**Product: folding camera quadcopter**

**Who and why**
- First-time pilots and gift buyers who want aerial pictures on their phone from a drone that fits a coat pocket.
- We sell online. It travels by parcel, and broken or confusing drones come back at our cost.
- A cheap product: cost decides wherever safety doesn't.

**Volume**
- 300,000 a year.

**Size and mass**
- Folded, propellers included: at most 145 x 105 x 60 mm.
- Ready to fly: at most 120 g.

**Flight**
- About 8 minutes of hover per charge, without guards.
- Carries a set of four clip-on propeller guards, 6 g in all. With them, full thrust is at least 1.4 times the weight on a full battery.
- Holds its height by itself.
- Dry, calm weather, 5 to 35 °C.

**Cameras**
- One in the nose, set by hand anywhere from level to straight down; it stays where it is put.
- One that always looks down.
- Live video to a phone; control from a 2.4 GHz handset.

**Handling and abuse**
- Unfolds without tools; the arms stay put in flight.
- An arm takes a 10 N push at its end against either limit of its travel.
- A fall from 1 m onto a wooden floor costs a propeller blade at most.
- The owner replaces a blade with a small screwdriver.
- The battery is swapped without tools and charges outside the drone from a micro-USB lead.
- A blocked propeller must not overheat anything.

**Standards**
- Radio approval in our markets; UN 38.3 for shipping the battery.

**Maker**
- A consumer-goods plant with toolroom, presses, moulding, machining, wire forming, welding, printing and electronics assembly. Suppliers nearby offer castings, springs, rubber, fasteners, motors, cells, optics and radio modules.

---

**What the brief comes down to**

The 8 minutes ask for large, slow rotors; the pocket asks for a small folded parcel. Most choices below settle that conflict. I rate the drone at 94 g, but the pieces as drawn add up to about 105 g, so I size the drive for that, and for 111 g with guards. The structural case is the 10 N push: on a 66 to 70 mm arm it makes 0.66 to 0.70 N m at a small plastic hinge.

**1. Large geared rotors**

Each rotor carries 0.26 N in hover. With a 108 mm disc the ideal power is 0.9 W. A 60 mm propeller straight on a motor needs 108/60 = 1.8 times that, and the same cell would last under five minutes. So each 8 x 16 mm coreless motor drives a 108 mm rotor through one stage of 9 and 48 teeth, 5.33 to 1.

- The rotor needs an estimated 2 mN m in hover. The drive is rated at 2.5 mN m, with 4 mN m at peak.
- At peak the tooth force is 4 mN m / 7.2 mm = 0.56 N, light enough for a moulded acetal wheel of module 0.3.

**2. Motors lying in the arms**

An upright motor needs 16 mm of can and 5 mm of shaft. The rear arms' top face is only 20 mm above the ground, so it would stand on the floor. Laid along the arm, the motor fits a section 11 mm wide and 11.5 mm deep, and its pinion meets a crown wheel in the pod. Six holes above each motor and four below let the downwash cool it.

**3. Arms folding on two storeys**

The front arms swing back and the rear arms swing forward, so they overlap along the flanks. Side by side at one height, they would add about one 11 mm arm on each side and take the folded width from 94 to some 116 mm, past the limit. So the rear arms sit 21.5 mm lower and fold first. Their hubs top out at 29.5 mm and pass under the deck at 30.7 mm. The price is a fixed folding order, which the quick guide must show.

**4. Blades that fold and give way**

Rigid propellers laid along the folded arms would reach 81 mm behind the middle and 90 mm ahead of it, which makes the parcel 171 mm long. Two blades therefore pivot on 2.2 mm pins and swing 90° each way. Spin straightens them: 0.5 g at 25 mm radius and 8,700 rpm pulls about 10 N. They are polypropylene, which bends where a stiffer plastic would chip. One screw per hub frees both blades.

**5. A hinge with click and stop moulded in**

Each arm ends in a ring on a 5.8 mm hollow post.

- **Click.** A finger moulded with the shell, 12.1 mm long, 6 mm tall and 1.1 to 2 mm thick, presses into a V notch. At about 6 N/mm, its 0.4 mm preload gives 2.4 N. The arm lets go at about 0.6 N at the pod: 0.6 N x 66 mm = 40 mN m, ten times the rotor's peak torque. A steel spring would add four pieces.
- **Stop when open.** The push becomes 660 N mm / 5 mm = 130 N on a front pier. The shell above holds the pier's top, so it isn't a bare cantilever.
- **Stop when folded.** The front arm meets the bulkhead's corner. The rear arm meets a 2 mm peg 18 mm from its hinge, with 700/18 = 39 N; a chassis rib backs the peg.
- **Play.** A greased O-ring under each ring, squeezed from 1.0 to 0.9 mm, takes up the slack.

**6. Rotor shaft and bearings**

A stainless shaft runs in two sintered bronze bushes with 6.1 mm clear between them. Its collar carries the 0.42 N lift to the upper bush and is the wheel's shoulder. The lower bush sits in the arm's cover, so two lips with crush ribs centre the cover in the pod.

**7. A battery that is its own charger**

The 600 mAh cell, a charge board and a micro-USB inlet share one cartridge, so a spare charges anywhere. The inlet overhangs its board by 0.9 mm, which brings its mouth within 0.3 mm of the case's side; level with the board's edge it would lie 1.2 mm deep and could keep a plug from going home.

- Hover draws 4 x 1.1 A x 0.73 + 0.33 A = 3.5 A, or 13 W. Four fifths of the charge last 8.1 minutes.
- Full throttle draws 7.5 A at 3.7 V, and more on a full cell: the firmware is to allow 2 x 4.8 A + 0.33 A = 9.9 A. The cell bears 15 A but the connector only 10 A, so its heating is to be tested.
- The pack slides in on two rails. Thumb and finger pinch its tail, which releases a latch under the floor; the latch stops on that floor, away from the cell.

**8. Nose camera**

The head snaps into two cheeks on 3 mm trunnions. An O-ring on each side, squeezed from 1.0 to 0.8 mm, holds the angle. The cradle stops the head level, and the belly stops it at 90°.

**Making it**

- **ABS injection mouldings:** canopy, chassis, belly, grille, arms, covers, hubs, camera and battery shells. Walls are about 1 mm, with draft. The arms share a family tool with one slide each.
- **Other mouldings:** polypropylene blades, acetal wheels, a polycarbonate light strip.
- **Rotor shafts:** 1.2 million a year, so they are headed from wire, knurled, then ground on the journals.
- **Boards:** FR4, reflowed. The flight board carries the motor switches, inertial sensor, radio and a barometer under foam for height hold.
- **Bought:** motors with pinions fitted, bushes, cell, cameras, WiFi video module, lamps, connectors, O-rings, 36 screws. The crown wheel lies over its pinion, so a rotor turns as its motor does seen from the shaft. Motors are ordered by hand, two of each.

**Wiring**

Two 0.8 mm leads per motor leave the arm through a closed eye near the hinge. A fork grips them on each side of it, so folding bends only the loop between. A flat flex pays out as the camera tilts.

**Assembly**

1. Press the bushes into arm and cover, and the wheel onto the shaft. Insert the shaft from below, stand its foot on an anvil and press on the hub.
2. Lay in the motor, thread its leads and fit the cover with five screws.
3. Fit battery plug, flight board, cradle and camera to the chassis.
4. Load the belly with lower camera, video board and rear arms; feed the leads up and screw it on.
5. Set the front arms and grille, solder the leads and plug in the video.
6. Close the canopy with four screws from below; two are reached through the empty battery bay.
7. Fit blades, hub plates and battery.

For service, five screws open an arm with the hub still on. Changing a motor also means lifting the canopy to unsolder two leads and, for a rear motor, taking off the belly, where its leads are wedged.

**Check against the brief**

- Folded size: met, 129 x 94 x 51 mm against 145 x 105 x 60 mm.
- Mass: met, 94 g rated and about 105 g as drawn, against 120 g.
- Hover: 8.1 minutes by calculation, to be tested. The margin is thin, and guards cut it to about 7.5. If it falls short, the cell must grow or the mass come down.
- Thrust with guards: 4 x 0.42 N against 1.09 N is 1.5 times by calculation, to be tested. On a nearly flat cell I expect only about 1.2.
- Carrying the guards: not shown. Each pod has a 4.4 x 2.2 mm slot for one, but the guards aren't in the model yet; their grip and clearance from the blades must be worked out.
- Height hold, 5 to 35 °C, video and control: to be tested.
- Nose camera's travel: met, 0 to 90°. Its friction: to be tested. Second camera fixed looking down: met.
- Tool-free unfolding: met, only the click holds the arms. Detent hold: to be tested, since the preloaded ABS fingers may creep; the preload left after long storage must be worked out.
- 10 N push: to be tested; the stop piers and the rear arms' 2 mm pegs are the weak places. Their bending stress must be calculated first, and they must be thickened if it nears the yield of ABS.
- 1 m fall: to be tested.
- Blade change and battery swap: met, with one screw per hub and a latch released by hand.
- Outside charging: to be tested with a lead before release. The inlet, 7.5 mm wide and 2.5 mm high, stands on the charge board in an opening 8.6 mm wide that reaches 3.4 mm above the board.
- Blocked propeller: to be tested. A stalled motor draws 6.2 A, which its 21 A switch bears, but 6.2 A x 3.7 V = 23 W can overheat the motor, and protecting it depends on firmware still to be written. That is to stop all four motors when the two of a side have drawn for 0.1 s more than turning ones do at that throttle, so that a stall puts only 23 W x 0.1 s = 2.3 J into a motor. Rotors gathering speed draw more too: two 0.5 g blades at 25 mm radius need about 1 g x (25 mm)² x 911 rad/s / 4 mN m = 0.14 s to reach 8,700 rpm. So the firmware must also raise the throttle gradually, or a quick start trips the stop. Before release, tests with each propeller held, at take-off and in a hard climb must prove it.
- Radio approval and UN 38.3: to be tested.
- Cost: not costed.
- 300,000 a year: not shown; tool cavities and machine hours are still to be planned.

design.py (build123d, millimetres) builds the pieces and their assembly, and ends with product, the parts list, where each made piece names the folder of its shop programs. Its other words: bodies: what moves as one, the first standing still; joins: how the copies of a body hold; joints: a tree, each at 0 in the pose drawn; stops: copies that meet at the end of a range; couples: gears, screws, belts and cables; followers: pushed along until they touch; cables: drawn only; order: each copy with the way it comes from, and how far; show: about six seconds of the product at work; limbs: a latch, tab or flap that bends as part of its piece; yearly: how many are made in a year; spec: the ratings, loads, sizes and flows of such a product; drives: what moves each axis; tools: tool points with their payload; balances: it walks, flies, swims or balances. Part 1 of 3:

FILE: design.py
"""Folding camera quadcopter: moulded ABS airframe, four coreless motors with crown gears, folding propellers."""
import functools
import math

from build123d import *


# ---- All mouldings ----
WALL = 1.0
DRAFT = 0.7
SLOPE = math.tan(math.radians(DRAFT))
PLAY = 0.1  # a side, between mouldings that nest

# ---- Skeleton: the nose points to -y, the drone's left is +x ----
ROTOR_X, ROTOR_Y = 79, 70
SWEEP = 30  # of each open arm, from square
ARMS = {  # in the arm's frame: origin on the rotor axis in the arm's top face, x outward, y rearward
    "front": dict(top=41.5, way=-1, hinge=(-66, -1), fold=110.5, eye=-5.4, root=(-9.5, -1.2), ramp=(-52, -57), step=(-55.5, -50.5), cover_end=-50,
                  plan=[(-66, -5.5), (-5, -5.5), (-5, 5.5), (-50.5, 5.5), (-52.5, 3.5), (-66, 3.5)]),
    "rear": dict(top=20, way=1, hinge=(-70, -2), fold=-113, eye=-4.8, root=(-8.5, -1.6), ramp=(-45.5, -49.5), step=(-50, -55), cover_end=-60,
                 plan=[(-70, -6.3), (-67.2, -6.6), (-64.6, -5.5), (-5, -5.5), (-5, 5.5), (-67.5, 5.5), (-67.5, 1.5), (-70, 1.5)]),
}
CORNERS = {"front left": ("front", 1), "front right": ("front", -1), "rear left": ("rear", 1), "rear right": ("rear", -1)}
HUB_ANGLES = {"front left": 64, "front right": 122, "rear left": -45, "rear right": 57}
BLADE_ANGLES = {"front left": (-4, -1.5), "front right": (2, 1), "rear left": (4, 3), "rear right": (-4, 5)}

# ---- Arm and pod ----
ARM_W, ARM_H, FLARE_R = 11, 11.5, 6
ROOT_WALL, ROOT_END = 2, {"front": -50.3, "rear": -45.3}  # the side walls are thicker where the arm is lower
STRUTS, STRUT_T = {"front": [(-63.2, -2.4), (-59.5, -4.3)], "rear": [(-67.5, 1.1), (-60.4, 1.1)]}, 1.7  # from the root ring into the channel
POD_D, POD_TOP_D, POD_TOP, POD_BOTTOM = 20, 19.2, 0.5, -12.6
COLLAR = [(-9.3, -6.7), (-5, -7.6), (-5, 7.6), (-9.3, 6.7)]
VENT_D, VENT_FIRST, VENT_PITCH, VENT_ROWS = 2.6, 12.5, 4.9, 4.4
VENTS = [(-VENT_FIRST - k * VENT_PITCH, s * VENT_ROWS / 2) for k in range(3) for s in (1, -1)]
EARS, EAR_D, EAR_TOP, EAR_BOSS_TOP, BOSS_ROUND = [(-10, 6.6), (-10, -6.6)], 4, -9, -3.6, 1
LUG_SCREWS, LUG_R, LUG_FROM, LUG_TOP, LUG_BOSS_TOP, LUG_SEAT = [(8.9, 4.5), (8.9, -4.5)], 12.2, 5, -7.2, -2.2, -10.3
GUARD_SLOT, GUARD_STEP = (4.4, 2.2, -10.2, 9.9), 0.8  # width, height, middle, floor: takes the tongue of a propeller guard, which hooks over the step
COVER_T, COVER_SCREW, COVER_SEAT, COVER_BOSS_TOP = 1.1, (-40, 0), -10, -8.6
LEG = [(4.2, 7.8, 10.2, 3.5), (3.5, 5.4, 6.4, 2)]  # at the pod and at the floor: middle, length, width, corner
LEG_CORE, LEG_CORE_END = [(4.9, 4.4, 7.6, 2), (4.15, 2.2, 4.4, 0.9)], -38.5
CAP_D, CAP_TOP, CAP_SEAM, CAP_WELL_D, WELL_FLOOR = 15.6, 1.7, 0.3, 7, 0
PILOT_X, PILOT_H, PILOT_PLAY = (-6, 3.9), 2, 0.2  # two lips centre the cover in the pod, and so the lower bush under the upper
CRUSH_RIBS, CRUSH_RIB_D, CRUSH_RIB_BITE = (70, 126, -70, -126), 0.8, 0.03  # by four fine ribs at these angles, which take up the scatter
COVER_RIB_TOP, COVER_RIB_X, SADDLE_TOP = -8.7, (-36, -10), -7.6
COVER_VENTS = [(x, math.copysign(1.8, y)) for x, y in VENTS[2:]]  # the downwash leaves here when it has passed the motor

# ---- Arm hinges ----
RING_D, ROOT_W, POST_D, RING_BORE = 9.6, 9, 5.8, 6
NOSE_R, NOSE_ANGLE, DETENT_LIFT, DETENT_PRELOAD = 0.5, 15, 0.6, 0.4  # a V of 90 degrees, greased, and drawn into its notch by its preload
FINGER_L, FINGER_T, FINGER_Z, FINGER_FACE = 12.1, (1.1, 2), (1, 7), 5.6  # thick at tip and root; over the floor; from the hinge
ANCHOR_T, ANCHOR_X, GUSSET = 1.4, {"front": (13.4, 20.6), "rear": (10.3, 13.9)}, 0.6  # the cross rib from which a finger springs
PIER_GAP, PIER_IN = 0.22, 1.5  # a pier's top is held in a socket of the shell above
STOP_D, TONGUE = 2, 2.7  # the stop of a folded rear arm, and the tongue of the chassis that backs it
O_RING, O_RING_GAP, O_RING_SEAT = (6, 1), 0.9, 0.6  # 50 Shore A, greased, under each root ring: takes up its play
LEAD_EYE, LEAD_EYE_AT = (3.8, 2.1), 6.9  # the leads leave the arm through a closed eye, so far from the hinge; on the rear arms it stays in view
LEAD_D, LEAD_GRIP, LEAD_Z = 0.8, -31.5, -6.6
FORK_L, FORK_PITCH, FORK_PINCH, FORK_DEPTH, FORK_SEAT = 4.8, 1.8, 0.25, 2, 1  # each motor lead is wedged in a slot, on both sides of its hinge
FORKS = {"front": (12.8, -33.4, 34), "rear": (14, 19.5, 14)}  # where the leads lie in the body's forks

# ---- Rotor drive ----
MOTOR_D, MOTOR_L, MOTOR_SHAFT, MOTOR_STICKOUT, MOTOR_NOSE = 8, 16, 1, 5, 3  # coreless motor 816
MOTOR_FACE, MOTOR_Z = -10.5, -ARM_H / 2
SADDLES, MOTOR_SQUEEZE = (-14.95, -24.8), 0.05  # the screws clamp the can between saddles in the arm and in its cover
MODULE, PINION_TEETH, WHEEL_TEETH, SHIFT, PRESSURE = 0.3, 9, 48, 0.3, 20
END_FLOAT, BACKLASH = 0.15, 0.24  # the rotor is drawn at rest, with 0.05 of backlash; it lifts by its float and then has this much
RATIO = WHEEL_TEETH / PINION_TEETH
PINION_L = 3.6
CROWN_R, WHEEL_BOTTOM, WHEEL_HUB_D, WHEEL_WEB = (7, 8), -7.7, 3.6, 0.9
BUSH_BORE, BUSH_D, BUSH_L, BUSH_FLANGE_D, BUSH_FLANGE, BUSH_PLAY = 1.5, 3, 2.5, 4, 0.4, 0.04
UPPER_BUSH, LOWER_BUSH = WELL_FLOOR + BUSH_FLANGE, -8.2  # their flanges' faces: the hub rests on the upper one
SHAFT_D, SHAFT_ENDS, SHAFT_NECK_D = BUSH_BORE - BUSH_PLAY, (-10.9, 2.8), 1.3  # the hub is pressed on until the tip bottoms in it
SHAFT_COLLAR_D, SHAFT_COLLAR_T = 3.4, 0.5  # takes the lift to the upper bush, and is the wheel's shoulder
COLLAR_TOP = UPPER_BUSH - BUSH_L - END_FLOAT
WHEEL_TOP = COLLAR_TOP - SHAFT_COLLAR_T
SHAFT_SEAT_D, SHAFT_SEAT = 1.6, (WHEEL_BOTTOM + 0.5, WHEEL_TOP)  # knurled, between the ground journals
GRIP, FINE_GRIP = 0.04, 0.02  # interference under a knurl, whose crests bite 0.1 more, and of the pinion on its shaft
CRUSH = 0.08  # a bush flattens the six sides of its seat by so much across

# ---- Propeller ----
HUB_L, HUB_W, HUB_TOP, HUB_RIB, PIVOT, PIVOT_D = 19.8, 7.2, 9.5, 0.5, 6.4, 2.2
HUB_PLATE, HUB_LID, HUB_SEAT, HUB_POST, HUB_WEB = (4.3, 5.4), 7.9, 8.3, 7.3, 1
BLADE_ROOT, BLADE_NECK, BLADE_SWING = (5.5, 7.8), 5.8, 90
BLADE_ROWS = [  # from the pivot: y and z of the section's leading and trailing ends, which the planform trims
    (4, -7, 7.5, 9.6, 2.6), (19, -6.3, 7.3, 8.5, 3.0), (34, -5.2, 6.6, 6.9, 3.8), (49, -4.1, 6.3, 5.1, 4.9)]
BLADE_PLAN = [(4.2, -4, 1.5), (9.5, -5.9, 9), (47.6, -3.2, 1.6), (47.6, 4.2, 1.6), (13, 8.3, 22), (4.2, 5.4, 2)]  # corners and their radii
BLADE_T, BLADE_EDGE, CAMBER = 1.05, 0.6, 0.055
LOOP_FROM, LOOP_TIP, LOOP_R, LOOP_POCKET = 3.6, 10.3, 1.6, 1.1

# ---- Thread-forming screws: diameter, pilot, clearance, head recess, boss ----
SMALL = dict(d=1.4, pilot=1.1, clear=1.6, recess=2.9, boss=3)
LARGE = dict(d=1.7, pilot=1.35, clear=1.9, recess=3.5, boss=3.4)
SCREW_L, SHORT_SCREW_L = 6, 4

# ---- Body: half outlines from nose to tail ----
BELLY_Z, SEAM_Z, SHOULDER_Z, DECK_Z, SKIRT_Z, BROW_Z = 10.2, 18.7, 24.5, 31.7, 41.7, 43.3
UNDER_Z = DECK_Z - WALL
BULKHEAD_Y, TAIL_Y, END_Y = -21, 39, 46.5
NOSE, NOSE_BOW = [(14.9, -73.3), (24.2, -62)], 1.6
JAW, JAW_BOW = [(16.8, -68), (23.2, -60.6)], 0.8
FLANK = [(17.3, 0), (16.2, 19), (14.6, 32), (13.7, TAIL_Y)]
CANOPY = [*NOSE, (26.7, -24.6), (17.7, -15.5), *FLANK[:-1], (12.8, TAIL_Y)]
ROOF_ROWS = [  # y, crown z, crease x, crease z, fall of the wing 3.5 and 13 outside the crease
    (-76, 45.3, 14.2, 45.0, 0.7, 1.6), (-61, 47.2, 14.8, 46.7, 1.3, 2.4), (-46, 48.4, 15.0, 47.8, 1.8, 3.3), (-31, 49.0, 14.6, 48.3, 2.2, 4.2),
    (-16, 49.0, 14.2, 48.2, 2.6, 5.6), (-1, 48.4, 13.7, 47.6, 3.1, 7.6), (14, 47.3, 12.9, 46.5, 3.8, 10), (29, 45.0, 11.9, 44.2, 4.8, 14), (44, 40.8, 10.6, 40.0, 5.6, 17)]
KEY_Y, KEY_D, KEY_NECK, KEY_ROOT_Y, KEY_SLOT = -16.6, 8.2, 4.2, -10.8, 0.6
KEY_NECK_T, KEY_THIN, KEY_GAP = 0.6, (-13.1, -10.3), 0.1  # the neck is thinned from below between these, and the post stands so far over the switch
STRIP_Y, STRIP_L, STRIP_W, STRIP_SEAT, STRIP_TOPS = 3.8, 20.6, 4.2, 45.2, (48.5, 46.8)
HULL = [(17.4, BULKHEAD_Y - WALL), *FLANK]
BULKHEAD_FACE = BULKHEAD_Y - WALL - 0.15
DECK_EAR = 25.6
DECK = [(13, -63), (22.4, -59), (22.7, -55), (24.6, -44.9), (DECK_EAR, -39.6), (DECK_EAR, -36), (23.6, -31.4), (18.8, -28.4), (17.4, -26.6), (17.4, BULKHEAD_Y)]
CHIN_Z, CHIN_END = 35, -58.4
FRONT_WALL, SIDE_WALL = [(22.3, CHIN_END), (20.4, -53), (21.9, -45.6)], [(16.8, -28.4), (16.8, -15.6)]
SHOULDER, SHOULDER_FACET = [(16.2, 13.6), (25.3, 23), (22.7, 37.6), (13.4, END_Y)], 1.2
BELLY_NOSE = [(13, -45.5), (17, -44)]
BELLY_FOOT = [*BELLY_NOSE, (16.8, -24), (14.2, -14), (14.2, 3), (16.4, 13.4), *SHOULDER[1:]]
BELLY_RIM = [*BELLY_NOSE, (17.3, -24), (17.4, -14), (17.3, 3), (16.8, 13.9), *SHOULDER[1:]]
FEET, FOOT_TOP, FOOT_SOLE = [(7.4, 39.5), (-7.4, 39.5)], (6, 8), (4, 5.5)
BELLY_SCREWS, BELLY_BOSS_TOP = [(11.8, -38.5), (-11.8, -38.5)], 21
TAIL_SCREWS, TAIL_BOSS_TOP, DRIVER_HOLE = [(7.6, 32.6), (-7.6, 32.6)], 36.5, 3.8  # reached through the belly when the battery is out
SPIGOT, BOSS_FLOOR = 0.8, 1.4
TAIL_SEAT, BELLY_SEAT = (top - SPIGOT - BOSS_FLOOR for top in (TAIL_BOSS_TOP, BELLY_BOSS_TOP))
FRONT_SEAT, FRONT_PILOT, TAIL_PILOT = 36, 43.3, 42.7  # head of the screw in a front hinge post, and the ends of the pilot holes under the roof

# ---- Nose ----
LAMP_X, LAMP_Y, LAMP_Z, LAMP_D, LAMP_SEAT = 19.6, -60.7, 39, 3, 1.8
GRILLE_T, MESH_PITCH, MESH_H, MESH_TOP = 1.2, 1.4, 0.85, 42.5
MASK_FOOT, MASK_EDGE = [(14.7, -71.2), (23.4, -60.9)], [(7, 39.4), (11, 38), (14, 36.6), (17, CHIN_Z)]  # the mesh stands proud above this edge
TILT_Y, TILT_Z, TILT = -56.5, 19, 90
HEAD_W, HEAD_H, HEAD_FRONT, HEAD_R = 17.4, 13.1, 8.2, 2
BEZEL = (12.2, 7.8, 0.9)
CHEEK_X, CHEEK_T, CHEEK_R = 13.4, 2.2, 3.6
HEAD_BOSS_D, HEAD_BOSS_X, TRUNNION_D, TRUNNION_MOUTH = 8.6, 12.6, 3, 2.8
FRICTION_RING = (TRUNNION_D, 1)  # squeezed between each boss and its cheek, it holds the tilt
CRADLE_Y, CRADLE_T, CRADLE_SCREWS = (-62.8, -47.5), 1.2, [(7, -54), (-7, -54)]
SENSOR_W, SENSOR_H, LENS_D, LENS_L = 8, 3.2, 5.8, 1.6
DOWN_CAMERA_Y = -31

# ---- Boards and battery ----
VOLTS, CELL_AH, USABLE = 3.7, 0.6, 0.8
MOTOR_AMPS, HOVER_AMPS, HOVER_DUTY = 1.8, 1.1, 0.73  # in a winding: at full throttle and in a hover, where the cell feeds it for that share of the time
OTHER_AMPS = 0.33  # video module, lamps and logic
HOVER_DRAW = len(CORNERS) * HOVER_AMPS * HOVER_DUTY + OTHER_AMPS
BOARD_W, BOARD_L, BOARD_T, BOARD_CORNER, BOARD_Y, BOARD_Z = 25, 50, 1.0, 1.5, -6, 34.6
BOARD_SCREWS, BOARD_PEGS, BOARD_HOLE = [(9.8, -28.2), (-9.8, 16.2)], [(-9.8, -28.2), (9.8, 16.2)], 1.7
SWITCH, SWITCH_H, SWITCH_TRAVEL = (4.2, 3.2, 1.7), 2.5, 0.15  # tact switch PTS810
VIDEO_SOCKET_BODY, VIDEO_PLUG = (2.9, 5, 4.25), (2.8, 4, 5)  # JST SH, three poles: 6.3 high when mated
BAROMETER, BAROMETER_BODY, FOAM, FOAM_CORNER = (-6.9, -0.6), (2, 2.5, 0.95), (5, 5, 3), 0.6
WIFI_W, WIFI_L, WIFI_Y, WIFI_Z, FLEX_X = 19, 24, 16.5, 12.6, 4.5
VIDEO_LEAD_D, VIDEO_RUN, VIDEO_FORKS = 1.2, (-7.6, 15), (-1, -15)  # the video lead runs between the rails, wedged in two forks
PACK_W, PACK_Z, PACK_NOSE, PACK_WALL, PACK_PLAY = 25, (18.8, 30.5), -20.1, 0.95, 0.2
PACK_FOOT = [(PACK_W / 2, PACK_NOSE), (PACK_W / 2, 43), (7.5, 53.5)]  # its tail stands out of the body, to be pinched
PACK_HEAD = [(PACK_W / 2 - 0.15, PACK_NOSE + 0.15), (PACK_W / 2 - 0.15, 39.5), (7.1, 50.5)]
PACK_FLOOR, PACK_LEAD_IN = PACK_Z[0] + 1.1, (1.5, 0.5)
THUMB_RIBS, GRIP_W = [(44.6, 0.6), (47, 0.9), (49.4, 1.3)], 10.4  # place and height
RAIL_X, RAIL_FROM = 10.3, -17  # the pack slides on two rails that run unbroken from the tail
GUIDE, GUIDE_DEEP, GUIDE_H = [(PACK_W / 2 + PACK_PLAY, BULKHEAD_Y - 0.5), (PACK_W / 2 + PACK_PLAY, 13), (15.2, 23)], 3, 3  # and between two walls that flare toward the tail
LATCH_W, LATCH_ROOT, LATCH_END, LATCH_T, LATCH_GAP = 11, 28, 54.3, (2, 1.5), (1.6, 2.75)  # thickness and gap to the pack's floor, its stop, at root and end
LATCH_SILL, LATCH_BITE, LATCH_CATCH, LATCH_RIBS = 14.5, 1, END_Y - WALL - 0.35, [(49, 1), (51.4, 1.4), (53.8, 2.2)]
PACK_STOPS = (6.6, 9.4)  # two lugs meet the tail wall, so that only its thickness lies between the stop and the catch
CELL, CELL_Y = (20, 45, 8), 20  # 1.55 is free above it, for swelling
CHARGER_W, CHARGER_L, CHARGER_T, CHARGER_CORNER, CHARGER_Y, CHARGER_Z = 22.6, 13.6, 0.8, 0.6, PACK_NOSE + 8, 21.4
SOCKET, CONTACT_PITCH, CONTACT_D, CONTACT_L, CONTACT_GAP = (8, 6.5, 4), 4, 1, 4.5, 0.5
MOTOR_PADS = {"front": [(11, -21.3), (11, -23.6)], "rear": [(11, 5.4), (11, 7.7)]}  # plus and minus, left side
SUPPLY_PADS, LAMP_PADS, VIDEO_SOCKET, AERIAL_PAD = [(2, -28.5), (-2, -28.5)], [(5.8, -27.3), (5.8, -29.4)], (-8.8, -10), (-5.4, 17.2)
CELL_PADS, THERMISTOR_PAD, CHARGE_LAMP = [(2, CHARGER_Y + 4.6), (-2, CHARGER_Y + 4.6)], (5, CHARGER_Y + 0.05), (-6.7, CHARGER_Y + 0.6)
BOARD_TOP, CHARGER_TOP = BOARD_Z + BOARD_T, CHARGER_Z + CHARGER_T
CONTACT_Z = CHARGER_TOP + SOCKET[2] / 2
KEY_DIP = round(math.degrees(math.asin((KEY_GAP + SWITCH_TRAVEL) / (KEY_ROOT_Y - KEY_Y))), 1)
LATCH_DIP = round(math.degrees(math.atan(LATCH_GAP[1] / (LATCH_END - LATCH_ROOT))), 1)


# ---- Sketches and features that many pieces share ----
def both(half):
    """A half outline and its mirror image, anticlockwise."""
    return [*half, *((-x, y) for x, y in reversed(half))]


def either(spot):
    return [spot, (-spot[0], spot[1])]


def oblong(at, length, width, angle=0):
    """The corners of a rectangle, anticlockwise."""
    corners = [Vector(a * length / 2, b * width / 2).rotate(Axis.Z, angle) for a, b in ((1, -1), (1, 1), (-1, 1), (-1, -1))]
    return [(at[0] + c.X, at[1] + c.Y) for c in corners]


def plan(points, z, inset=0, radius=0, bow=0):
    """A level outline, moved in by inset, with rounded corners; bow arches its closing side, the nose."""
    p = [Vector(*q) for q in points]
    if sum(a.cross(b).Z for a, b in zip(p, p[1:] + p[:1])) < 0:
        p.reverse()
    inward = [(b - a).normalized().rotate(Axis.Z, 90) for a, b in zip(p, p[1:] + p[:1])]
    p = [q + (m + n) * (inset / (1 + m.dot(n))) for q, m, n in zip(p, inward[-1:] + inward, inward)]
    with BuildSketch(Plane.XY.offset(z)) as outline:
        with BuildLine():
            Polyline(p, close=not bow)
            if bow:
                ThreePointArc(p[-1], (p[-1] + p[0]) / 2 - inward[-1] * bow, p[0])
        make_face()
        if radius:
            bends = [(q, m.get_angle(n)) for q, m, n in zip(p, inward[-1:] + inward, inward)]
            for corner, angle in bends:  # a slight bend becomes a long sweep
                fillet(outline.vertices().sort_by_distance(corner)[0], radius if angle > 9 else 12 * radius)
    return outline.sketch


def profile(points, plane, at):
    """A straight-sided outline on Plane.XZ or Plane.YZ, moved along its normal."""
    with BuildSketch(plane.offset(at)) as outline:
        with BuildLine():
            Polyline(points, close=True)
        make_face()
    return outline.sketch


def pad(points, z0, z1, inset=0, radius=0, bow=0, taper=DRAFT, mode=Mode.ADD):
    """An outline at z0, drawn out to z1 and narrowing by the taper."""
    with BuildPart() as solid:
        extrude(plan(points, z0, inset, radius, bow), amount=z1 - z0, dir=(0, 0, 1))
        if taper:
            draft([f for f in solid.faces() if abs(f.normal_at().Z) < 0.5], Plane((0, 0, z0), z_dir=(0, 0, z1 - z0)), taper)
    add(solid.part, mode=mode)


def rib(a, b, z0, z1, thick=WALL, mode=Mode.ADD):
    """A drafted wall from a to b that has its thickness at z1, its free edge."""
    run = Vector(*b) - Vector(*a)
    middle = ((a[0] + b[0]) / 2, (a[1] + b[1]) / 2)
    pad(oblong(middle, run.length, thick, math.degrees(math.atan2(run.Y, run.X))), z1, z0, taper=-DRAFT, mode=mode)


def boss(spots, d, z0, z1, taper=DRAFT, mode=Mode.ADD):
    """Round bosses or cored holes from z0 to z1; d is the diameter at z1, the narrow end."""
    root = d / 2 + abs(z1 - z0) * math.tan(math.radians(taper))
    with Locations([(x, y, (z0 + z1) / 2) for x, y in spots]):
        if not taper:
            return Cylinder(d / 2, abs(z1 - z0), mode=mode)
        return Cone(*((root, d / 2) if z1 > z0 else (d / 2, root)), abs(z1 - z0), mode=mode)


def bore(spots, d, z0, z1, taper=0):
    return boss(spots, d, z0, z1, taper, Mode.SUBTRACT)


def lead_in(spots, d, z, way, size=0.3):
    """A chamfer in the mouth of a hole at z that runs up (way 1) or down (-1)."""
    return boss(spots, d, z, z + way * size, 45, Mode.SUBTRACT)


def block(x, y, z, mode=Mode.ADD):
    """A plain box between two values of each coordinate."""
    with Locations((sum(x) / 2, sum(y) / 2, sum(z) / 2)):
        return Box(abs(x[1] - x[0]), abs(y[1] - y[0]), abs(z[1] - z[0]), mode=mode)


def turned(points, axis=Axis.Z, mode=Mode.ADD):
    return revolve(profile(points, Plane.XZ, 0), axis, mode=mode)


def bush_seat(z0, z1):
    with BuildSketch(Plane.XY.offset(z0)) as seat:
        RegularPolygon((BUSH_D - CRUSH) / 2, 6, major_radius=False)
    extrude(seat.sketch, amount=z1 - z0, mode=Mode.SUBTRACT)
    lead_in([(0, 0)], BUSH_D - CRUSH, z0, math.copysign(1, z1 - z0))


def lead_fork(at, angle, root, way, length=FORK_L, d=LEAD_D, leads=2):
    """A rib that runs up (way 1) or down from root, with tapered slots in which the leads lie at that point."""
    along, edge = Vector(1, 0).rotate(Axis.Z, angle), at[2] + way * FORK_SEAT
    beside = lambda distance: tuple(Vector(*at) + along * distance)[:2]
    rib(beside(-length / 2), beside(length / 2), root, edge)
    for k in range(leads):
        pad(oblong(beside((k - (leads - 1) / 2) * FORK_PITCH), d - FORK_PINCH, 2 * WALL, angle), edge - way * FORK_DEPTH, edge, taper=-6, mode=Mode.SUBTRACT)


def handed(part, plane=Plane.XZ):
    with BuildPart() as other:
        add(part)
        mirror(about=plane, mode=Mode.REPLACE)
    return other.part


# ---- Places of the arms and their hinges ----
def arm_place(end, side=1):
    arm = ARMS[end]
    return Pos(side * ROTOR_X, arm["way"] * ROTOR_Y, arm["top"]) * Rot(0, 0, 90 - side * (90 - arm["way"] * SWEEP))


def by_hinge(end, u=0, v=0, fold=0):
    """Where a point of the left arm, measured from its hinge, lies in plan when the arm is folded so far."""
    hinge = (arm_place(end) * Pos(*ARMS[end]["hinge"])).position
    spot = hinge + Vector(u, v).rotate(Axis.Z, ARMS[end]["way"] * SWEEP + fold)
    return spot.X, spot.Y


def root_z(end):
    return [ARMS[end]["top"] + z for z in ARMS[end]["root"]]


def detent_angle(end):
    """Where the nose of the left detent lies, seen from its hinge."""
    return 180 + ARMS[end]["way"] * NOSE_ANGLE


def by_nose(end, radius, across=0):
    """A point on the line from the left hinge through the detent's nose."""
    return tuple(Vector(*by_hinge(end)) + Vector(radius, across).rotate(Axis.Z, detent_angle(end)))[:2]


def by_finger(end, along, back=0):
    """A point of the left detent finger, measured from the nose toward the root and from the face that looks at the ring."""
    return by_hinge(end)[0] - FINGER_FACE - back, by_nose(end, NOSE_FREE)[1] + ARMS[end]["way"] * along


NOSE_AT = RING_D / 2 - DETENT_LIFT + NOSE_R
NOSE_FREE = NOSE_AT - DETENT_PRELOAD
PIERS = {  # the stops of the open arms, at the front arm's side and the rear arm's heel, from the hinge
    "front": oblong((4.6, -ROOT_W / 2 - PIER_GAP - 1.5), 3.2, 3), "rear": [(2.5 - PIER_GAP, 5.05), (2.5 - PIER_GAP, 8.05), (0.6, 8.05), (-1.1, 5.05)]}
PIER_MIDDLE = {end: by_hinge(end, *(sum(values) / 4 for values in zip(*corners))) for end, corners in PIERS.items()}
SOCKET_Z = {"front": SKIRT_Z, "rear": SEAM_Z}
FOLD_STOP = by_hinge("rear", 18, -3.6 - STOP_D / 2, ARMS["rear"]["fold"])  # a folded front arm lies against the bulkhead's corner


def pier_outline(end, side):
    return [(side * x, y) for x, y in (by_hinge(end, *corner) for corner in PIERS[end])]


def finger(end, side, floor):
    """A detent finger as moulded, tapering from its root to the round nose."""
    flank, root = math.radians(20), FINGER_L + ANCHOR_T / 2
    out, half = by_nose(end, NOSE_FREE)[0] - by_finger(end, 0)[0] + NOSE_R * math.sin(flank), NOSE_R * math.cos(flank)
    base = half + out * math.tan(flank)
    corners = [(half, -out), (base, 0), (FINGER_L - GUSSET, 0), (FINGER_L, -GUSSET), (root, -GUSSET), (root, FINGER_T[1]), (-base, FINGER_T[0]), (-base, 0), (-half, -out)]
    pad([(side * x, y) for x, y in (by_finger(end, *corner) for corner in corners)], floor + FINGER_Z[0], floor + FINGER_Z[1], bow=NOSE_R * (1 - math.sin(flank)))


def finger_window(end, side, floor, mode=Mode.SUBTRACT):
    """The opening under a finger, through which the mould forms it."""
    outline = [by_finger(end, *corner) for corner in ((FINGER_L, -GUSSET - 0.05), (FINGER_L, FINGER_T[1] + 0.3), (-1.4, FINGER_T[0] + 0.3), (-1.4, 0), (-0.6, -2), (0.6, -2), (1.3, -0.3))]
    pad([(side * x, y) for x, y in outline], floor - WALL - 0.1, floor + FINGER_Z[0], taper=0, mode=mode)


def hinge_features(end, floor):
    """Hollow post, detent finger, pier and lead fork of both hinges, on a floor at that height."""
    high, posts, top, (x, y, z) = root_z(end)[1], either(by_hinge(end)), SOCKET_Z[end] + PIER_IN, FORKS[end]
    with BuildPart() as fingers:
        for side in (1, -1):
            finger(end, side, floor)
        bore(posts, 2 * (NOSE_FREE - NOSE_R) - 0.2, floor + FINGER_Z[1], floor + FINGER_Z[1] - 1.2, 30)  # the ring pushes the nose aside as it goes on
    boss(posts, POST_D, floor - 0.5, high - PLAY - 0.3)
    boss(posts, POST_D - 0.35, high - PLAY - 0.3, high - PLAY, 30)
    for side in (1, -1):
        root_y = by_finger(end, FINGER_L + ANCHOR_T / 2)[1]
        rib(*((side * a, root_y) for a in ANCHOR_X[end]), floor - 0.5, floor + FINGER_Z[1] + 0.2, ANCHOR_T)
        finger_window(end, side, floor)
        pad(pier_outline(end, side), top - 0.4, floor - 0.5, radius=0.6, taper=-DRAFT)
        pad(pier_outline(end, side), top - 0.4, top, radius=0.6, taper=30)
        lead_fork((side * x, y, z), 90 if end == "front" else 0, floor - 0.5, 1)
    add(fingers.part)


def hinge_keepers(end, roof, inboard):
    """Down from the shell above: crossed ribs that keep each ring on its O-ring, and the socket round each pier."""
    x, y = by_hinge(end)
    for side in (1, -1):
        rib((side * x, y - RING_D / 2), (side * x, y + RING_D / 2), roof, root_z(end)[1], 1.2)
        rib((side * (x - inboard), y), (side * (x + 3.2), y), roof, root_z(end)[1], 1.2)
        rib(*((side * a, b) for a, b in ((x, y), PIER_MIDDLE[end])), roof, SOCKET_Z[end], 1.6)
        pad(pier_outline(end, side), SOCKET_Z[end], roof, -PLAY - 1.2, 1.9, taper=-DRAFT)


def pier_sockets(end, top):
    for side in (1, -1):
        pad(pier_outline(end, side), SOCKET_Z[end], top, -PLAY - 0.02, 0.7, mode=Mode.SUBTRACT)


def screw_well(spots, floor, seat, top):
    """From below: a recess for the head up to its seat, a clearance hole, and a socket for the boss that comes down from above."""
    bore(spots, LARGE["recess"], floor, seat, DRAFT)
    bore(spots, LARGE["clear"], seat, top)
    bore(spots, LARGE["boss"] + 2 * PLAY, top + 0.01, seat + BOSS_FLOOR, DRAFT)


def pilot(spots, screw, mouth, end):
    bore(spots, screw["pilot"] - 0.05, mouth, end, 0.6)
    lead_in(spots, screw["pilot"], mouth, math.copysign(1, end - mouth), 0.2)


# ---- Canopy ----
def roof_section(y, crown, x, z, near, far, wall):
    x, z = x - wall / 2, z - wall
    wing = [(x, z), (x + 3.5, z - near), (x + 13, z - far)]
    with BuildSketch(Plane.XZ.offset(-y)) as section:
        with BuildLine():
            ThreePointArc((-x, z), (0, crown - wall), (x, z))
            ThreePointArc(*wing)
            Polyline(wing[-1], (x + 13, 15), (-x - 13, 15), (-x - 13, z - far))
            ThreePointArc(*((-a, b) for a, b in reversed(wing)))
        make_face()
    return section.sketch


@functools.cache
def canopy_body(wall=0.0):
    """The canopy's outer form, or what lies a wall further in."""
    with BuildPart() as form:
        loft([roof_section(*row, wall) for row in ROOF_ROWS])
        pad(both(CANOPY), DECK_Z - 1 - wall, 52, wall, 2.2 - wall, NOSE_BOW, 1.5, Mode.INTERSECT)
        if not wall:
            fillet([e for e in form.edges() if e.length > 100], 1.2)
            rim = [e for f in form.faces() if f.geom_type == GeomType.BSPLINE for e in f.edges()]
            fillet([e for e in rim if sum(e.is_same(other) for other in rim) == 1], 0.6)
    return form.part


def under_canopy():
    """All below the canopy's rim, which steps down from the brow to the wings and to the deck."""
    return profile([(-120, BROW_Z), (CHIN_END - 0.1, BROW_Z), (CHIN_END + 0.1, SKIRT_Z), (-15.2, SKIRT_Z), (-14.7, DECK_Z), (90, DECK_Z), (90, 0), (-120, 0)], Plane.YZ, 0)


def key_slot(z):
    """Frees the power key; its two ends are round."""
    with BuildSketch(Plane.XY.offset(z)) as slot:
        for grow, mode in ((KEY_SLOT, Mode.ADD), (0, Mode.SUBTRACT)):
            with Locations((0, KEY_Y)):
                Circle(KEY_D / 2 + grow, mode=mode)
                Rectangle(KEY_NECK + 2 * grow, KEY_ROOT_Y - KEY_Y - KEY_SLOT / 2, align=(Align.CENTER, Align.MIN), mode=mode)
        with Locations(either(((KEY_NECK + KEY_SLOT) / 2, KEY_ROOT_Y - KEY_SLOT / 2))):
            Circle(KEY_SLOT / 2)
    return slot.sketch


def key_relief(wall=KEY_NECK_T):
    with BuildPart() as relief:
        pad(oblong((0, sum(KEY_THIN) / 2), KEY_NECK + KEY_SLOT, KEY_THIN[1] - KEY_THIN[0]), 47, 50, radius=0.2, taper=0)
        add(canopy_body(wall), mode=Mode.INTERSECT)
    return relief.part


def strip_outline(z, grow=0):
    return plan(oblong((0, STRIP_Y), STRIP_W + 2 * grow, STRIP_L + 2 * grow), z, radius=1.5 + grow)


@functools.cache
def make_canopy():
    hinges = either(by_hinge("front"))
    with BuildPart() as fittings:
        boss(hinges, LARGE["boss"], 50, FRONT_SEAT + BOSS_FLOOR)
        hinge_keepers("front", 50, RING_D / 2)
        pier_sockets("front", 51)
        boss(TAIL_SCREWS, LARGE["boss"], 50, TAIL_BOSS_TOP - SPIGOT)
        boss([(0, KEY_Y)], 1.8, 50, BOARD_TOP + SWITCH_H + KEY_GAP)  # presses the switch
        extrude(strip_outline(STRIP_SEAT, WALL), amount=5)
        add(canopy_body(WALL / 2), mode=Mode.INTERSECT)
    with BuildPart() as canopy:
        add(canopy_body())
        add(canopy_body(WALL), mode=Mode.SUBTRACT)
        extrude(under_canopy(), amount=40, both=True, mode=Mode.SUBTRACT)
        add(fittings.part)
        add(key_relief(), mode=Mode.SUBTRACT)
        extrude(key_slot(46.5), amount=4, mode=Mode.SUBTRACT)
        with BuildSketch(Plane.XY.offset(ROOF_ROWS[4][1] - 0.3)):  # engraved symbol of the power key
            with Locations((0, KEY_Y)):
                Circle(2.9)
                Circle(2.4, mode=Mode.SUBTRACT)
                Rectangle(2.4, 3.5, align=(Align.CENTER, Align.MAX), mode=Mode.SUBTRACT)
            with Locations((0, KEY_Y - 1.3)):
                Rectangle(0.5, 3.6)
        extrude(amount=1, mode=Mode.SUBTRACT)
        extrude(strip_outline(STRIP_SEAT), amount=5, mode=Mode.SUBTRACT)
        pier_sockets("front", SKIRT_Z + PIER_IN + 2 * PLAY)
        pilot(hinges, LARGE, FRONT_SEAT + BOSS_FLOOR, FRONT_PILOT)
        pilot(TAIL_SCREWS, LARGE, TAIL_BOSS_TOP - SPIGOT, TAIL_PILOT)
    return canopy.part


@functools.cache
def make_light_strip():
    front, rear = STRIP_Y - STRIP_L / 2, STRIP_Y + STRIP_L / 2
    with BuildPart() as strip:
        extrude(strip_outline(STRIP_SEAT, -0.05), amount=4)
        with BuildSketch(Plane.YZ):
            with BuildLine():
                ThreePointArc((front, STRIP_TOPS[0]), (STRIP_Y, sum(STRIP_TOPS) / 2 + 0.1), (rear, STRIP_TOPS[1]))
                Polyline((rear, STRIP_TOPS[1]), (rear, 52), (front, 52), (front, STRIP_TOPS[0]))
            make_face()
        extrude(amount=STRIP_W, both=True, mode=Mode.SUBTRACT)
        fillet(strip.faces().sort_by(Axis.Z)[-1].edges(), 0.4)
        extrude(strip_outline(STRIP_SEAT - WALL, WALL), amount=WALL)
        pad(oblong((0, STRIP_Y), STRIP_W - 2.2, STRIP_L - 2.2), STRIP_SEAT - WALL, STRIP_TOPS[1] - 1.2, radius=0.5, taper=2, mode=Mode.SUBTRACT)
    return strip.part


# ---- Chassis ----
def chin_body(wall=0.0):
    """The nose's underside: it slopes up from the deck to the rim that carries the grille."""
    rim = both([*JAW, (JAW[1][0], CHIN_END + 2)])
    with BuildPart() as chin:
        loft([plan(both([*DECK[:2], (DECK[1][0], CHIN_END + 2)]), UNDER_Z + wall, wall / 2, bow=0.5), plan(rim, CHIN_Z - 1.8 + wall / 2, 0.5 + wall, bow=JAW_BOW),
              plan(rim, CHIN_Z + wall, 0.4 + wall, bow=JAW_BOW)], ruled=True)
    return chin.part


TUNNEL = oblong((0, 45), PACK_W + 2 * PACK_PLAY, 50)  # the battery's way through the tail


def shoulder_body(wall=0.0):
    with BuildPart() as shoulder:
        pad(both(SHOULDER), SEAM_Z - wall, SHOULDER_Z - wall, wall, 1.2 - wall / 2, taper=1.5)
        if not wall:
            chamfer(shoulder.faces().sort_by(Axis.Z)[-1].edges(), 0.3)
        for side in (1, -1):
            (a, b), (c, d) = SHOULDER[1:3]
            flank = [(side * x, y) for x, y in ((a + 0.3 * (a - c), b + 0.3 * (b - d)), (c + 0.3 * (c - a), d + 0.3 * (d - b)), (c + 8, d + 8), (a + 8, b - 8))]
            pad(flank, SHOULDER_Z - SHOULDER_FACET - 1, SHOULDER_Z + 1, 0.85 - wall * math.sqrt(2), taper=-45, mode=Mode.SUBTRACT)
    return shoulder.part


def hull_room(wall):
    """The battery bay and the hollows of the two shoulders."""
    with BuildPart() as hollows:
        add(shoulder_body(wall))
        pad(both([*HULL[:-1], (HULL[-1][0], END_Y + 2)]), SEAM_Z - 2, DECK_Z, WALL - wall - 0.2, taper=-DRAFT, mode=Mode.SUBTRACT)
    with BuildPart() as room:
        pad(both(HULL), DECK_Z - wall, SEAM_Z - 1, wall, taper=-DRAFT)
        pad(TUNNEL, UNDER_Z, SEAM_Z - 1, taper=-DRAFT)
        add(hollows.part)
    return room.part


LEAD_WINDOW = (14.8, 9)
DECK_WINDOWS = [oblong((0, -1), 15, 26), oblong((0, -39), 14, 12), *(oblong(at, 1.6, 6) for at in either(LEAD_WINDOW))]


def plug_notch():
    """The battery plug slides up into this gap in the bulkhead"""
    with BuildPart() as notch:
        pad(oblong((0, BULKHEAD_Y), SOCKET[0], 4), CONTACT_Z + SOCKET[2] / 2, SEAM_Z - 1, taper=-DRAFT)
    return notch.part


@functools.cache
def make_chassis():
    rear_hinges = either(by_hinge("rear"))
    with BuildPart() as blend:
        pad(both(HULL), SHOULDER_Z + 3.5, SHOULDER_Z - 0.6, 0.1, taper=-27)
        pad(both(SHOULDER), SHOULDER_Z - 1, DECK_Z, 0.7, taper=1.5, mode=Mode.INTERSECT)
    with BuildPart() as cheeks:  # the flanks run out beside the battery
        pad(oblong((0, TAIL_Y), 2 * FLANK[-1][0] + 0.1, 20), DECK_Z, SEAM_Z, taper=-DRAFT)
        extrude(profile([(TAIL_Y - 0.5, SHOULDER_Z - 0.7), (END_Y - 1.6, SHOULDER_Z - 0.7), (END_Y - 1.8, SHOULDER_Z), (TAIL_Y - 0.5, UNDER_Z - 0.5)], Plane.YZ, 0), amount=20, both=True, mode=Mode.INTERSECT)
    with BuildPart() as keepers:
        hinge_keepers("rear", SHOULDER_Z, 5.4)
        add(shoulder_body(WALL / 2), mode=Mode.INTERSECT)
    with BuildPart() as guides:  # deep where they keep the rear motors' leads off the pack
        for side in (1, -1):
            pad([(side * x, y) for x, y in (*GUIDE, *((x + WALL + 0.2, y) for x, y in reversed(GUIDE)))], UNDER_Z, SEAM_Z)
        slope = UNDER_Z - GUIDE_H - SEAM_Z
        extrude(profile([(GUIDE_DEEP, SEAM_Z), (GUIDE_DEEP - slope, SEAM_Z + slope), (-40, SEAM_Z + slope), (-40, SEAM_Z)], Plane.YZ, 0), amount=20, both=True, mode=Mode.SUBTRACT)
        pad(both(HULL), DECK_Z, SEAM_Z - 1, WALL / 2, taper=-DRAFT, mode=Mode.INTERSECT)
    with BuildPart() as chassis:
        pad(both([(HULL[0][0], BULKHEAD_FACE - 1), *FLANK]), DECK_Z, SEAM_Z, taper=-DRAFT)
        pad(oblong((0, BULKHEAD_FACE - 5), 50, 10), SEAM_Z, DECK_Z, mode=Mode.SUBTRACT)
        add([shoulder_body(), blend.part, cheeks.part])
        add(hull_room(WALL), mode=Mode.SUBTRACT)
        pad(both(DECK), UNDER_Z, DECK_Z, bow=0.5, taper=0)
        add(chin_body())
        add(chin_body(WALL), mode=Mode.SUBTRACT)
        block((-30, 30), (CHIN_END, CHIN_END + 3), (DECK_Z, CHIN_Z), Mode.SUBTRACT)
        for side in (1, -1):
            outer = [(side * x, y) for x, y in FRONT_WALL]
            pad(outer + [(x - side * 1.2, y) for x, y in reversed(outer)], DECK_Z, SKIRT_Z - PLAY)
            rib(*((side * x, y) for x, y in SIDE_WALL), DECK_Z, SKIRT_Z - PLAY)
            rib(*((side * x, FOLD_STOP[1] + 0.3) for x in (GUIDE[1][0] + WALL, FOLD_STOP[0] - STOP_D / 2 - 0.15)), UNDER_Z + 0.5, SEAM_Z - TONGUE)
        add([keepers.part, guides.part])
        pier_sockets("rear", SHOULDER_Z - WALL)
        hinge_features("front", DECK_Z)
        screw_well(either(by_hinge("front")), UNDER_Z, FRONT_SEAT, root_z("front")[1])
        boss(TAIL_SCREWS, POST_D, DECK_Z, TAIL_BOSS_TOP)
        screw_well(TAIL_SCREWS, UNDER_Z, TAIL_SEAT, TAIL_BOSS_TOP)
        boss(rear_hinges, LARGE["boss"], SHOULDER_Z - 0.5, REAR_SEAT + BOSS_FLOOR)
        pilot(rear_hinges, LARGE, REAR_SEAT + BOSS_FLOOR, REAR_SEAT + SCREW_L + 0.8)
        boss(BELLY_SCREWS, LARGE["boss"], UNDER_Z, BELLY_BOSS_TOP - SPIGOT)
        pilot(BELLY_SCREWS, LARGE, BELLY_BOSS_TOP - SPIGOT, UNDER_Z)
        boss(CRADLE_SCREWS, LARGE["boss"], DECK_Z, UNDER_Z - CRADLE_T + SCREW_L + 1.8)
        pilot(CRADLE_SCREWS, LARGE, UNDER_Z, UNDER_Z - CRADLE_T + SCREW_L + 0.8)
        boss(BOARD_SCREWS + BOARD_PEGS, LARGE["boss"], DECK_Z, BOARD_Z)
        boss(BOARD_PEGS, BOARD_HOLE - 2 * PLAY, BOARD_Z, BOARD_TOP + 0.5, 0)
        pilot(BOARD_SCREWS, SMALL, BOARD_Z, UNDER_Z)
        for window in DECK_WINDOWS:
            pad(window, UNDER_Z, DECK_Z, radius=0.7, taper=0, mode=Mode.SUBTRACT)
        add(plug_notch(), mode=Mode.SUBTRACT)
    return chassis.part


# ---- Belly cover ----
REAR_SEAT = root_z("rear")[1] - SPIGOT - BOSS_FLOOR
PIER_WEB = [(16.5, 39.5), (16.5, 42.7)]  # ties each pier to the tail wall
TILT_STOP = ((-3, 3), (TILT_Y + HEAD_H / 2 - 0.07, BELLY_NOSE[0][1] + 0.5), (BELLY_Z, BELLY_Z + 2.6))


def belly_body(wall=0.0):
    with BuildPart() as tub:
        loft([plan(both(BELLY_FOOT), BELLY_Z + wall, wall + 0.2, 1.2 - wall / 2), plan(both(BELLY_RIM), BELLY_Z + 5, wall + 0.06, 1.2 - wall / 2),
              plan(both(BELLY_RIM), UNDER_Z + wall, wall - 0.16, 1.2 - wall / 2)], ruled=True)
    return tub.part


def over_belly():
    """All above the belly's rim, which steps down from the deck to the seam."""
    return profile([(-90, UNDER_Z), (BULKHEAD_FACE - 0.3, UNDER_Z), (BULKHEAD_FACE - PLAY, SEAM_Z), (90, SEAM_Z), (90, 70), (-90, 70)], Plane.YZ, 0)


def belly_openings():
    """Where the rear arms swing, the way of the camera's flex, and the sill that the battery's latch hooks behind."""
    x, y = FOLD_STOP
    swing = [(x + 0.3, y + 0.3), (32, y - 2), (32, 50), by_hinge("rear", 8, 9.2), by_hinge("rear", 0, 9.2), (x - 2, 24)]
    with BuildPart() as openings:
        for side in (1, -1):
            pad([(side * x, y) for x, y in swing], BELLY_Z + WALL, SEAM_Z + 2, taper=-DRAFT)
        pad(oblong((0, BELLY_NOSE[0][1]), 8, 4), UNDER_Z - 5, UNDER_Z + 2, taper=-3)
        pad(oblong((0, END_Y), LATCH_W + 4 * PACK_PLAY, 4), LATCH_SILL, SEAM_Z + 2, taper=-1)
    return openings.part

@functools.cache
def make_belly_cover():
    floor = BELLY_Z + WALL
    with BuildPart() as belly:
        add(belly_body())
        add(belly_body(WALL), mode=Mode.SUBTRACT)
        extrude(over_belly(), amount=40, both=True, mode=Mode.SUBTRACT)
        add(belly_openings(), mode=Mode.SUBTRACT)
        block(*TILT_STOP)
        for foot in FEET:
            loft([plan(oblong(foot, *FOOT_TOP), BELLY_Z, radius=2), plan(oblong(foot, *FOOT_SOLE), 0, radius=1.6)], ruled=True)
            loft([plan(oblong(foot, *FOOT_TOP), floor, WALL, 1), plan(oblong(foot, *FOOT_SOLE), 1.6, WALL, 0.6)], ruled=True, mode=Mode.SUBTRACT)
        hinge_features("rear", floor)
        boss(either(FOLD_STOP), STOP_D, floor - 0.5, root_z("rear")[1])
        bore(TAIL_SCREWS, DRIVER_HOLE, BELLY_Z, floor)
        screw_well(either(by_hinge("rear")), BELLY_Z, REAR_SEAT, root_z("rear")[1])
        boss(BELLY_SCREWS, POST_D, floor, BELLY_BOSS_TOP)
        screw_well(BELLY_SCREWS, BELLY_Z, BELLY_SEAT, BELLY_BOSS_TOP)
        for side in (1, -1):
            rib((side * RAIL_X, RAIL_FROM), (side * RAIL_X, END_Y - WALL / 2), floor, SEAM_Z, 0.9)
            rib(*((side * x, y) for x, y in PIER_WEB), floor, SEAM_Z, 1.2)
            for end in (1, -1):  # corner seats of the video board
                corner = (side * WIFI_W / 2, WIFI_Y + end * WIFI_L / 2)
                pad(oblong((corner[0] - side * 0.5, corner[1]), 2.6, 3), floor, WIFI_Z + 1, taper=0)
        pad(oblong((0, WIFI_Y), WIFI_W, WIFI_L), WIFI_Z, WIFI_Z + 1, -PLAY, taper=0, mode=Mode.SUBTRACT)
        for y in VIDEO_FORKS:
            lead_fork((VIDEO_RUN[0], y, VIDEO_RUN[1]), 0, floor - 0.5, 1, d=VIDEO_LEAD_D, leads=1)
        pad(oblong((0, DOWN_CAMERA_Y), SENSOR_W, SENSOR_W), floor, floor + 2.4, -WALL - PLAY, taper=0)
        pad(oblong((0, DOWN_CAMERA_Y), SENSOR_W, SENSOR_W), floor + 0.6, floor + 2.4, -PLAY, taper=0, mode=Mode.SUBTRACT)
        bore([(0, DOWN_CAMERA_Y)], LENS_D + 2 * PLAY, BELLY_Z, floor + 1)
        with BuildSketch(Plane.XY.offset(BELLY_Z)):  # cooling slots under the video board
            with Locations((0, WIFI_Y - 6)):
                with GridLocations(2.8, 1, 5, 1):
                    SlotOverall(26, 1.3, rotation=90)
        extrude(amount=WALL, mode=Mode.SUBTRACT)
    return belly.part


# ---- Nose grille ----
GRILLE_LIP = (9, 0.7)  # half its length and its height
EYE = [(18, 42.4), (16.3, 37.5), (17.6, 36.2), (21.5, 36.2), (22.2, 40), (21.9, 42.4)]
EYE_SLIT = [(22.5, 42.4), (22.7, 40.6), (23.15, 40.6), (22.95, 42.4)]


def nose_form(inset, foot, foot_bow, z0=CHIN_Z, z1=BROW_Z):
    """What lies behind a face that leans from the brow in to the outline foot at the chin."""
    def level(z):
        t = (BROW_Z - z) / (BROW_Z - CHIN_Z)
        half = [(a + (c - a) * t, b + (d - b) * t) for (a, b), (c, d) in zip(NOSE, foot)]
        return plan(both([*half, (half[1][0] + 0.4, -40)]), z, inset + 0.5 * (1 - t), max(2.2 - inset, 0.5), NOSE_BOW + (foot_bow - NOSE_BOW) * t)
    with BuildPart() as form:
        loft([level(z0), level(z1)], ruled=True)
    return form.part


def jaw_body(inset=0.0, z0=CHIN_Z, z1=BROW_Z):
    return nose_form(inset, JAW, JAW_BOW, z0, z1)


def mask_body(inset=0.0, z0=CHIN_Z, z1=BROW_Z):
    return nose_form(inset, MASK_FOOT, NOSE_BOW, z0, z1)


def mesh_cells():
    """The grille's openings as seen from ahead: slanted cells, two rows in the middle and four at the corners."""
    with BuildSketch(Plane.XZ.offset(80)) as cells:
        for row, first in enumerate((0, 0, 3, 4)):
            z, slant = MESH_TOP - row * MESH_PITCH, 0.35
            for k in range(first, 5):
                x0 = 0.3 + k * 3.4 - row * slant * (k > 0)
                x1 = 3.1 + k * 3.4 - row * slant
                for side in (1, -1):
                    corners = [(x0, z), (x0 - slant * (k > 0), z - MESH_H), (x1 - slant, z - MESH_H), (x1, z)]
                    Polygon([(side * x, y) for x, y in corners[::side]], align=None)
    return cells.sketch


@functools.cache
def make_nose_grille():
    lamps = [(x, LAMP_Z) for x in (LAMP_X, -LAMP_X)]
    with BuildPart() as pockets:
        extrude(mesh_cells(), amount=-20)
        for side in (1, -1):
            for outline in (EYE, EYE_SLIT):
                extrude(profile([(side * x, z) for x, z in outline], Plane.XZ, 68), amount=10, both=True)
        add(mask_body(0.55, CHIN_Z - 1, BROW_Z + 1), mode=Mode.SUBTRACT)
    with BuildPart() as mask:
        add(mask_body())
        extrude(profile(both([(18, 30), (18, CHIN_Z - 0.5), *reversed(MASK_EDGE[:-1])]), Plane.XZ, 70), amount=12, both=True, mode=Mode.SUBTRACT)
    with BuildPart() as sleeves:
        with BuildSketch(Plane.XZ.offset(-LAMP_Y + 1)):
            with Locations(lamps):
                Circle(LAMP_D / 2 + WALL)
        extrude(amount=8, taper=-DRAFT)
        add(mask_body(0.8), mode=Mode.INTERSECT)
    with BuildPart() as lips:
        add(mask_body(1.1, BROW_Z - 1, BROW_Z + GRILLE_LIP[1]))
        add(mask_body(2.1, BROW_Z - 2, BROW_Z + 2), mode=Mode.SUBTRACT)
        block((-GRILLE_LIP[0], GRILLE_LIP[0]), (-80, -65), (30, 50), Mode.INTERSECT)
        block((-GRILLE_LIP[0], GRILLE_LIP[0]), (JAW[0][1], JAW[0][1] + 2.2), (CHIN_Z, CHIN_Z + 1))
        block((-GRILLE_LIP[0], GRILLE_LIP[0]), (JAW[0][1] + 1.15, JAW[0][1] + 2.2), (CHIN_Z - GRILLE_LIP[1], CHIN_Z))
    with BuildPart() as grille:
        add([jaw_body(0.1), mask.part])
        add(jaw_body(GRILLE_T + 0.2, CHIN_Z - 1, BROW_Z + 1), mode=Mode.SUBTRACT)
        extrude(profile(oblong((0, (CHIN_Z + BROW_Z) / 2), 47.4, BROW_Z - CHIN_Z), Plane.XZ, 0.1 - CHIN_END), amount=20, taper=0.6, mode=Mode.INTERSECT)
        add([sleeves.part, lips.part])
        add(pockets.part, mode=Mode.SUBTRACT)
        with BuildSketch(Plane.XZ.offset(-LAMP_Y + 1)):
            with Locations(lamps):
                Circle((LAMP_D + PLAY) / 2)
        extrude(amount=LAMP_SEAT, mode=Mode.SUBTRACT)
        with BuildSketch(Plane.XZ.offset(-LAMP_Y + 1 + LAMP_SEAT)):
            with Locations(lamps):
                Circle(LAMP_D / 2 + PLAY)
        extrude(amount=8, taper=-3, mode=Mode.SUBTRACT)
        with BuildSketch(Plane.XZ.offset(-LAMP_Y + 1)):  # room for the lamps' flanges
            with Locations(lamps):
                Circle(2.05)
        extrude(amount=-4, mode=Mode.SUBTRACT)
    return grille.part


# ---- Camera: the head's halves lie with their seam on z = 0 and the lens toward +z ----
def cheek_eye(at):
    """The eye in which a trunnion turns, and the narrower mouth that it snaps through; both go right through the cheek"""
    with BuildSketch(Plane.YZ.offset(at)) as eye:
        with Locations((TILT_Y, TILT_Z)):
            Circle((TRUNNION_D + PLAY) / 2)
            Polygon((0, TRUNNION_MOUTH / 2), (-1.5, TRUNNION_MOUTH / 2), (-6, 2), (-6, -2), (-1.5, -TRUNNION_MOUTH / 2), (0, -TRUNNION_MOUTH / 2), align=None)
    return eye.sketch


@functools.cache
def make_camera_cradle():
    under, outer = UNDER_Z - CRADLE_T, CHEEK_X + CHEEK_T
    lean = (under - TILT_Z) * SLOPE
    middle, heel = TILT_Y + 1, Vector(CHEEK_R, 0).rotate(Axis.Z, -20)
    with BuildPart() as cheek:
        with BuildSketch(Plane.YZ.offset(CHEEK_X - 1)):
            with BuildLine():
                ThreePointArc((middle - CHEEK_R, TILT_Z), (middle, TILT_Z - CHEEK_R), (middle + heel.X, TILT_Z + heel.Y))
                Polyline((middle + heel.X, TILT_Z + heel.Y), (CRADLE_Y[1] - 0.5, under), (middle - CHEEK_R - 0.2, under), (middle - CHEEK_R, TILT_Z))
            make_face()
        extrude(amount=CHEEK_T + 2)
        pad(oblong((CHEEK_X + CHEEK_T / 2, TILT_Y), CHEEK_T + 2 * lean, 30), under, TILT_Z - CHEEK_R - 1, mode=Mode.INTERSECT)
        extrude(cheek_eye(CHEEK_X - 1), amount=CHEEK_T + 2, mode=Mode.SUBTRACT)
    with BuildPart() as cradle:
        pad(oblong((0, sum(CRADLE_Y) / 2), 2 * outer + 0.8, CRADLE_Y[1] - CRADLE_Y[0]), under, UNDER_Z, radius=0.4, taper=0)
        add([cheek.part, handed(cheek.part, Plane.YZ)])
        rib((-HEAD_W / 2, CRADLE_Y[0] + 0.7), (HEAD_W / 2, CRADLE_Y[0] + 0.7), under, TILT_Z + HEAD_H / 2 - 0.05)  # stops the head level
        bore(CRADLE_SCREWS, LARGE["clear"], under, UNDER_Z)
    return cradle.part


def head_bosses(wall, way, mode):
    """The round bosses on both sides of the head, as far as they lie on that side of the seam."""
    r, x = HEAD_BOSS_D / 2 - wall, HEAD_BOSS_X - wall
    section = profile([(-x, 0), (-x + 0.1, r - 0.4), (-x + 0.5, r), (x - 0.5, r), (x - 0.1, r - 0.4), (x, 0)], Plane.XY, 0)
    revolve(section, Axis((0, 0, 0), (way, 0, 0)), 180, mode=mode)


def trunnions(d, start, mode):
    end = CHEEK_X + CHEEK_T - 0.2
    with Locations([(side * (start + end) / 2, 0, 0) for side in (1, -1)]):
        Cylinder(d / 2, end - start, rotation=(0, 90, 0), mode=mode)


SENSOR_SEAT = HEAD_FRONT - BEZEL[2] - 1.3


@functools.cache
def make_camera_front():
    face = oblong((0, 0), HEAD_W, HEAD_H)
    with BuildPart() as shell:
        pad(face, 0, HEAD_FRONT, radius=HEAD_R)
        fillet(shell.faces().sort_by(Axis.Z)[-1].edges(), 0.6)
        head_bosses(0, 1, Mode.ADD)
        pad(face, 0, SENSOR_SEAT, WALL, HEAD_R - WALL, mode=Mode.SUBTRACT)
        head_bosses(WALL, 1, Mode.SUBTRACT)
        pad(oblong((0, 0), *BEZEL[:2]), HEAD_FRONT, HEAD_FRONT - BEZEL[2], radius=1, taper=20, mode=Mode.SUBTRACT)
        bore([(0, 0)], LENS_D + 2 * PLAY, 0, HEAD_FRONT)
        for side in (1, -1):  # these keep the sensor square
            rib((side * (SENSOR_W / 2 + PLAY + 0.5), -3), (side * (SENSOR_W / 2 + PLAY + 0.5), 3), SENSOR_SEAT, SENSOR_SEAT - 2)
        trunnions(TRUNNION_D, HEAD_BOSS_X - WALL - 0.3, Mode.ADD)
    return shell.part


def barrel(wall, mode):
    r, x = HEAD_H / 2 - wall, HEAD_W / 2 - wall
    corner = HEAD_R - wall
    with BuildSketch() as section:
        with BuildLine():
            FilletPolyline((-x, 0), (-x + 0.1, r), (x - 0.1, r), (x, 0), radius=corner)
            Line((x, 0), (-x, 0))
        make_face()
    revolve(section.sketch, Axis((0, 0, 0), (-1, 0, 0)), 180, mode=mode)


FLEX_SLOT = ((-3.2, 3.2), (2.2, 3.6))


@functools.cache
def make_camera_back():
    inner = HEAD_H / 2 - WALL - PLAY
    with BuildPart() as tongues:  # they locate it in the front half
        for side in (1, -1):
            pad(oblong((0, side * inner), 4, 2 * WALL), 0, -HEAD_H / 2, taper=-DRAFT)
        barrel(WALL / 2, Mode.INTERSECT)
        for side in (1, -1):
            block((-2, 2), (side * inner, side * (inner - WALL)), (0, 1.2))
    with BuildPart() as shell:
        barrel(0, Mode.ADD)
        head_bosses(0, -1, Mode.ADD)
        barrel(WALL, Mode.SUBTRACT)
        head_bosses(WALL, -1, Mode.SUBTRACT)
        trunnions(TRUNNION_D + PLAY, HEAD_BOSS_X - 2 * WALL, Mode.SUBTRACT)
        block(*FLEX_SLOT, (-HEAD_H, -1), Mode.SUBTRACT)
        add(tongues.part)
    return shell.part


@functools.cache
def make_camera_sensor():
    with BuildPart() as sensor:
        block((-SENSOR_W / 2, SENSOR_W / 2), (-SENSOR_W / 2, SENSOR_W / 2), (-SENSOR_H, 0))
        turned([(0, 0), (LENS_D / 2, 0), (LENS_D / 2, LENS_L - 0.2), (LENS_D / 2 - 0.2, LENS_L), (2.2, LENS_L), (1.3, LENS_L - 0.6), (1.3, LENS_L - 1), (0, LENS_L - 1)])
    return sensor.part


@functools.cache
def make_camera_lens():
    with BuildPart() as lens:
        with BuildSketch(Plane.XZ):
            with BuildLine():
                Polyline((0, LENS_L - 0.2), (0, LENS_L - 1), (1.3, LENS_L - 1), (1.3, LENS_L - 0.6))
                RadiusArc((1.3, LENS_L - 0.6), (0, LENS_L - 0.2), -2.4)
            make_face()
        revolve(axis=Axis.Z)
    return lens.part


# ---- Arms: the left ones are drawn, the right ones mirrored ----
def under_arm(end, lift=0.0):
    """All below the arm's lower edge, which ramps up to the thin root."""
    (a, b), low = ARMS[end]["ramp"], ARMS[end]["root"][0]
    return profile([(-110, low + lift), (b + lift / 3, low + lift), (a + lift / 3, lift - ARM_H), (50, lift - ARM_H), (50, -70), (-110, -70)], Plane.XZ, 0)


def over_root(end, drop=0.0):
    """All above the root's top, inboard of the slanted step."""
    (a, b), high = ARMS[end]["step"], ARMS[end]["root"][1]
    line = lambda shift: [(a - (b - a) / 2 + shift, -ARM_W), (b + (b - a) / 2 + shift, ARM_W), (-90, ARM_W), (-90, -ARM_W)]
    with BuildPart() as air:
        loft([plan(line(drop + high), high - drop), plan(line(drop + 2), 2 - drop)], ruled=True)
    return air.part


def pod_bore(z, wall=WALL):
    """The pod's inner radius at that height."""
    return (POD_D + (POD_TOP_D - POD_D) * (z + ARM_H) / (POD_TOP + ARM_H)) / 2 - wall
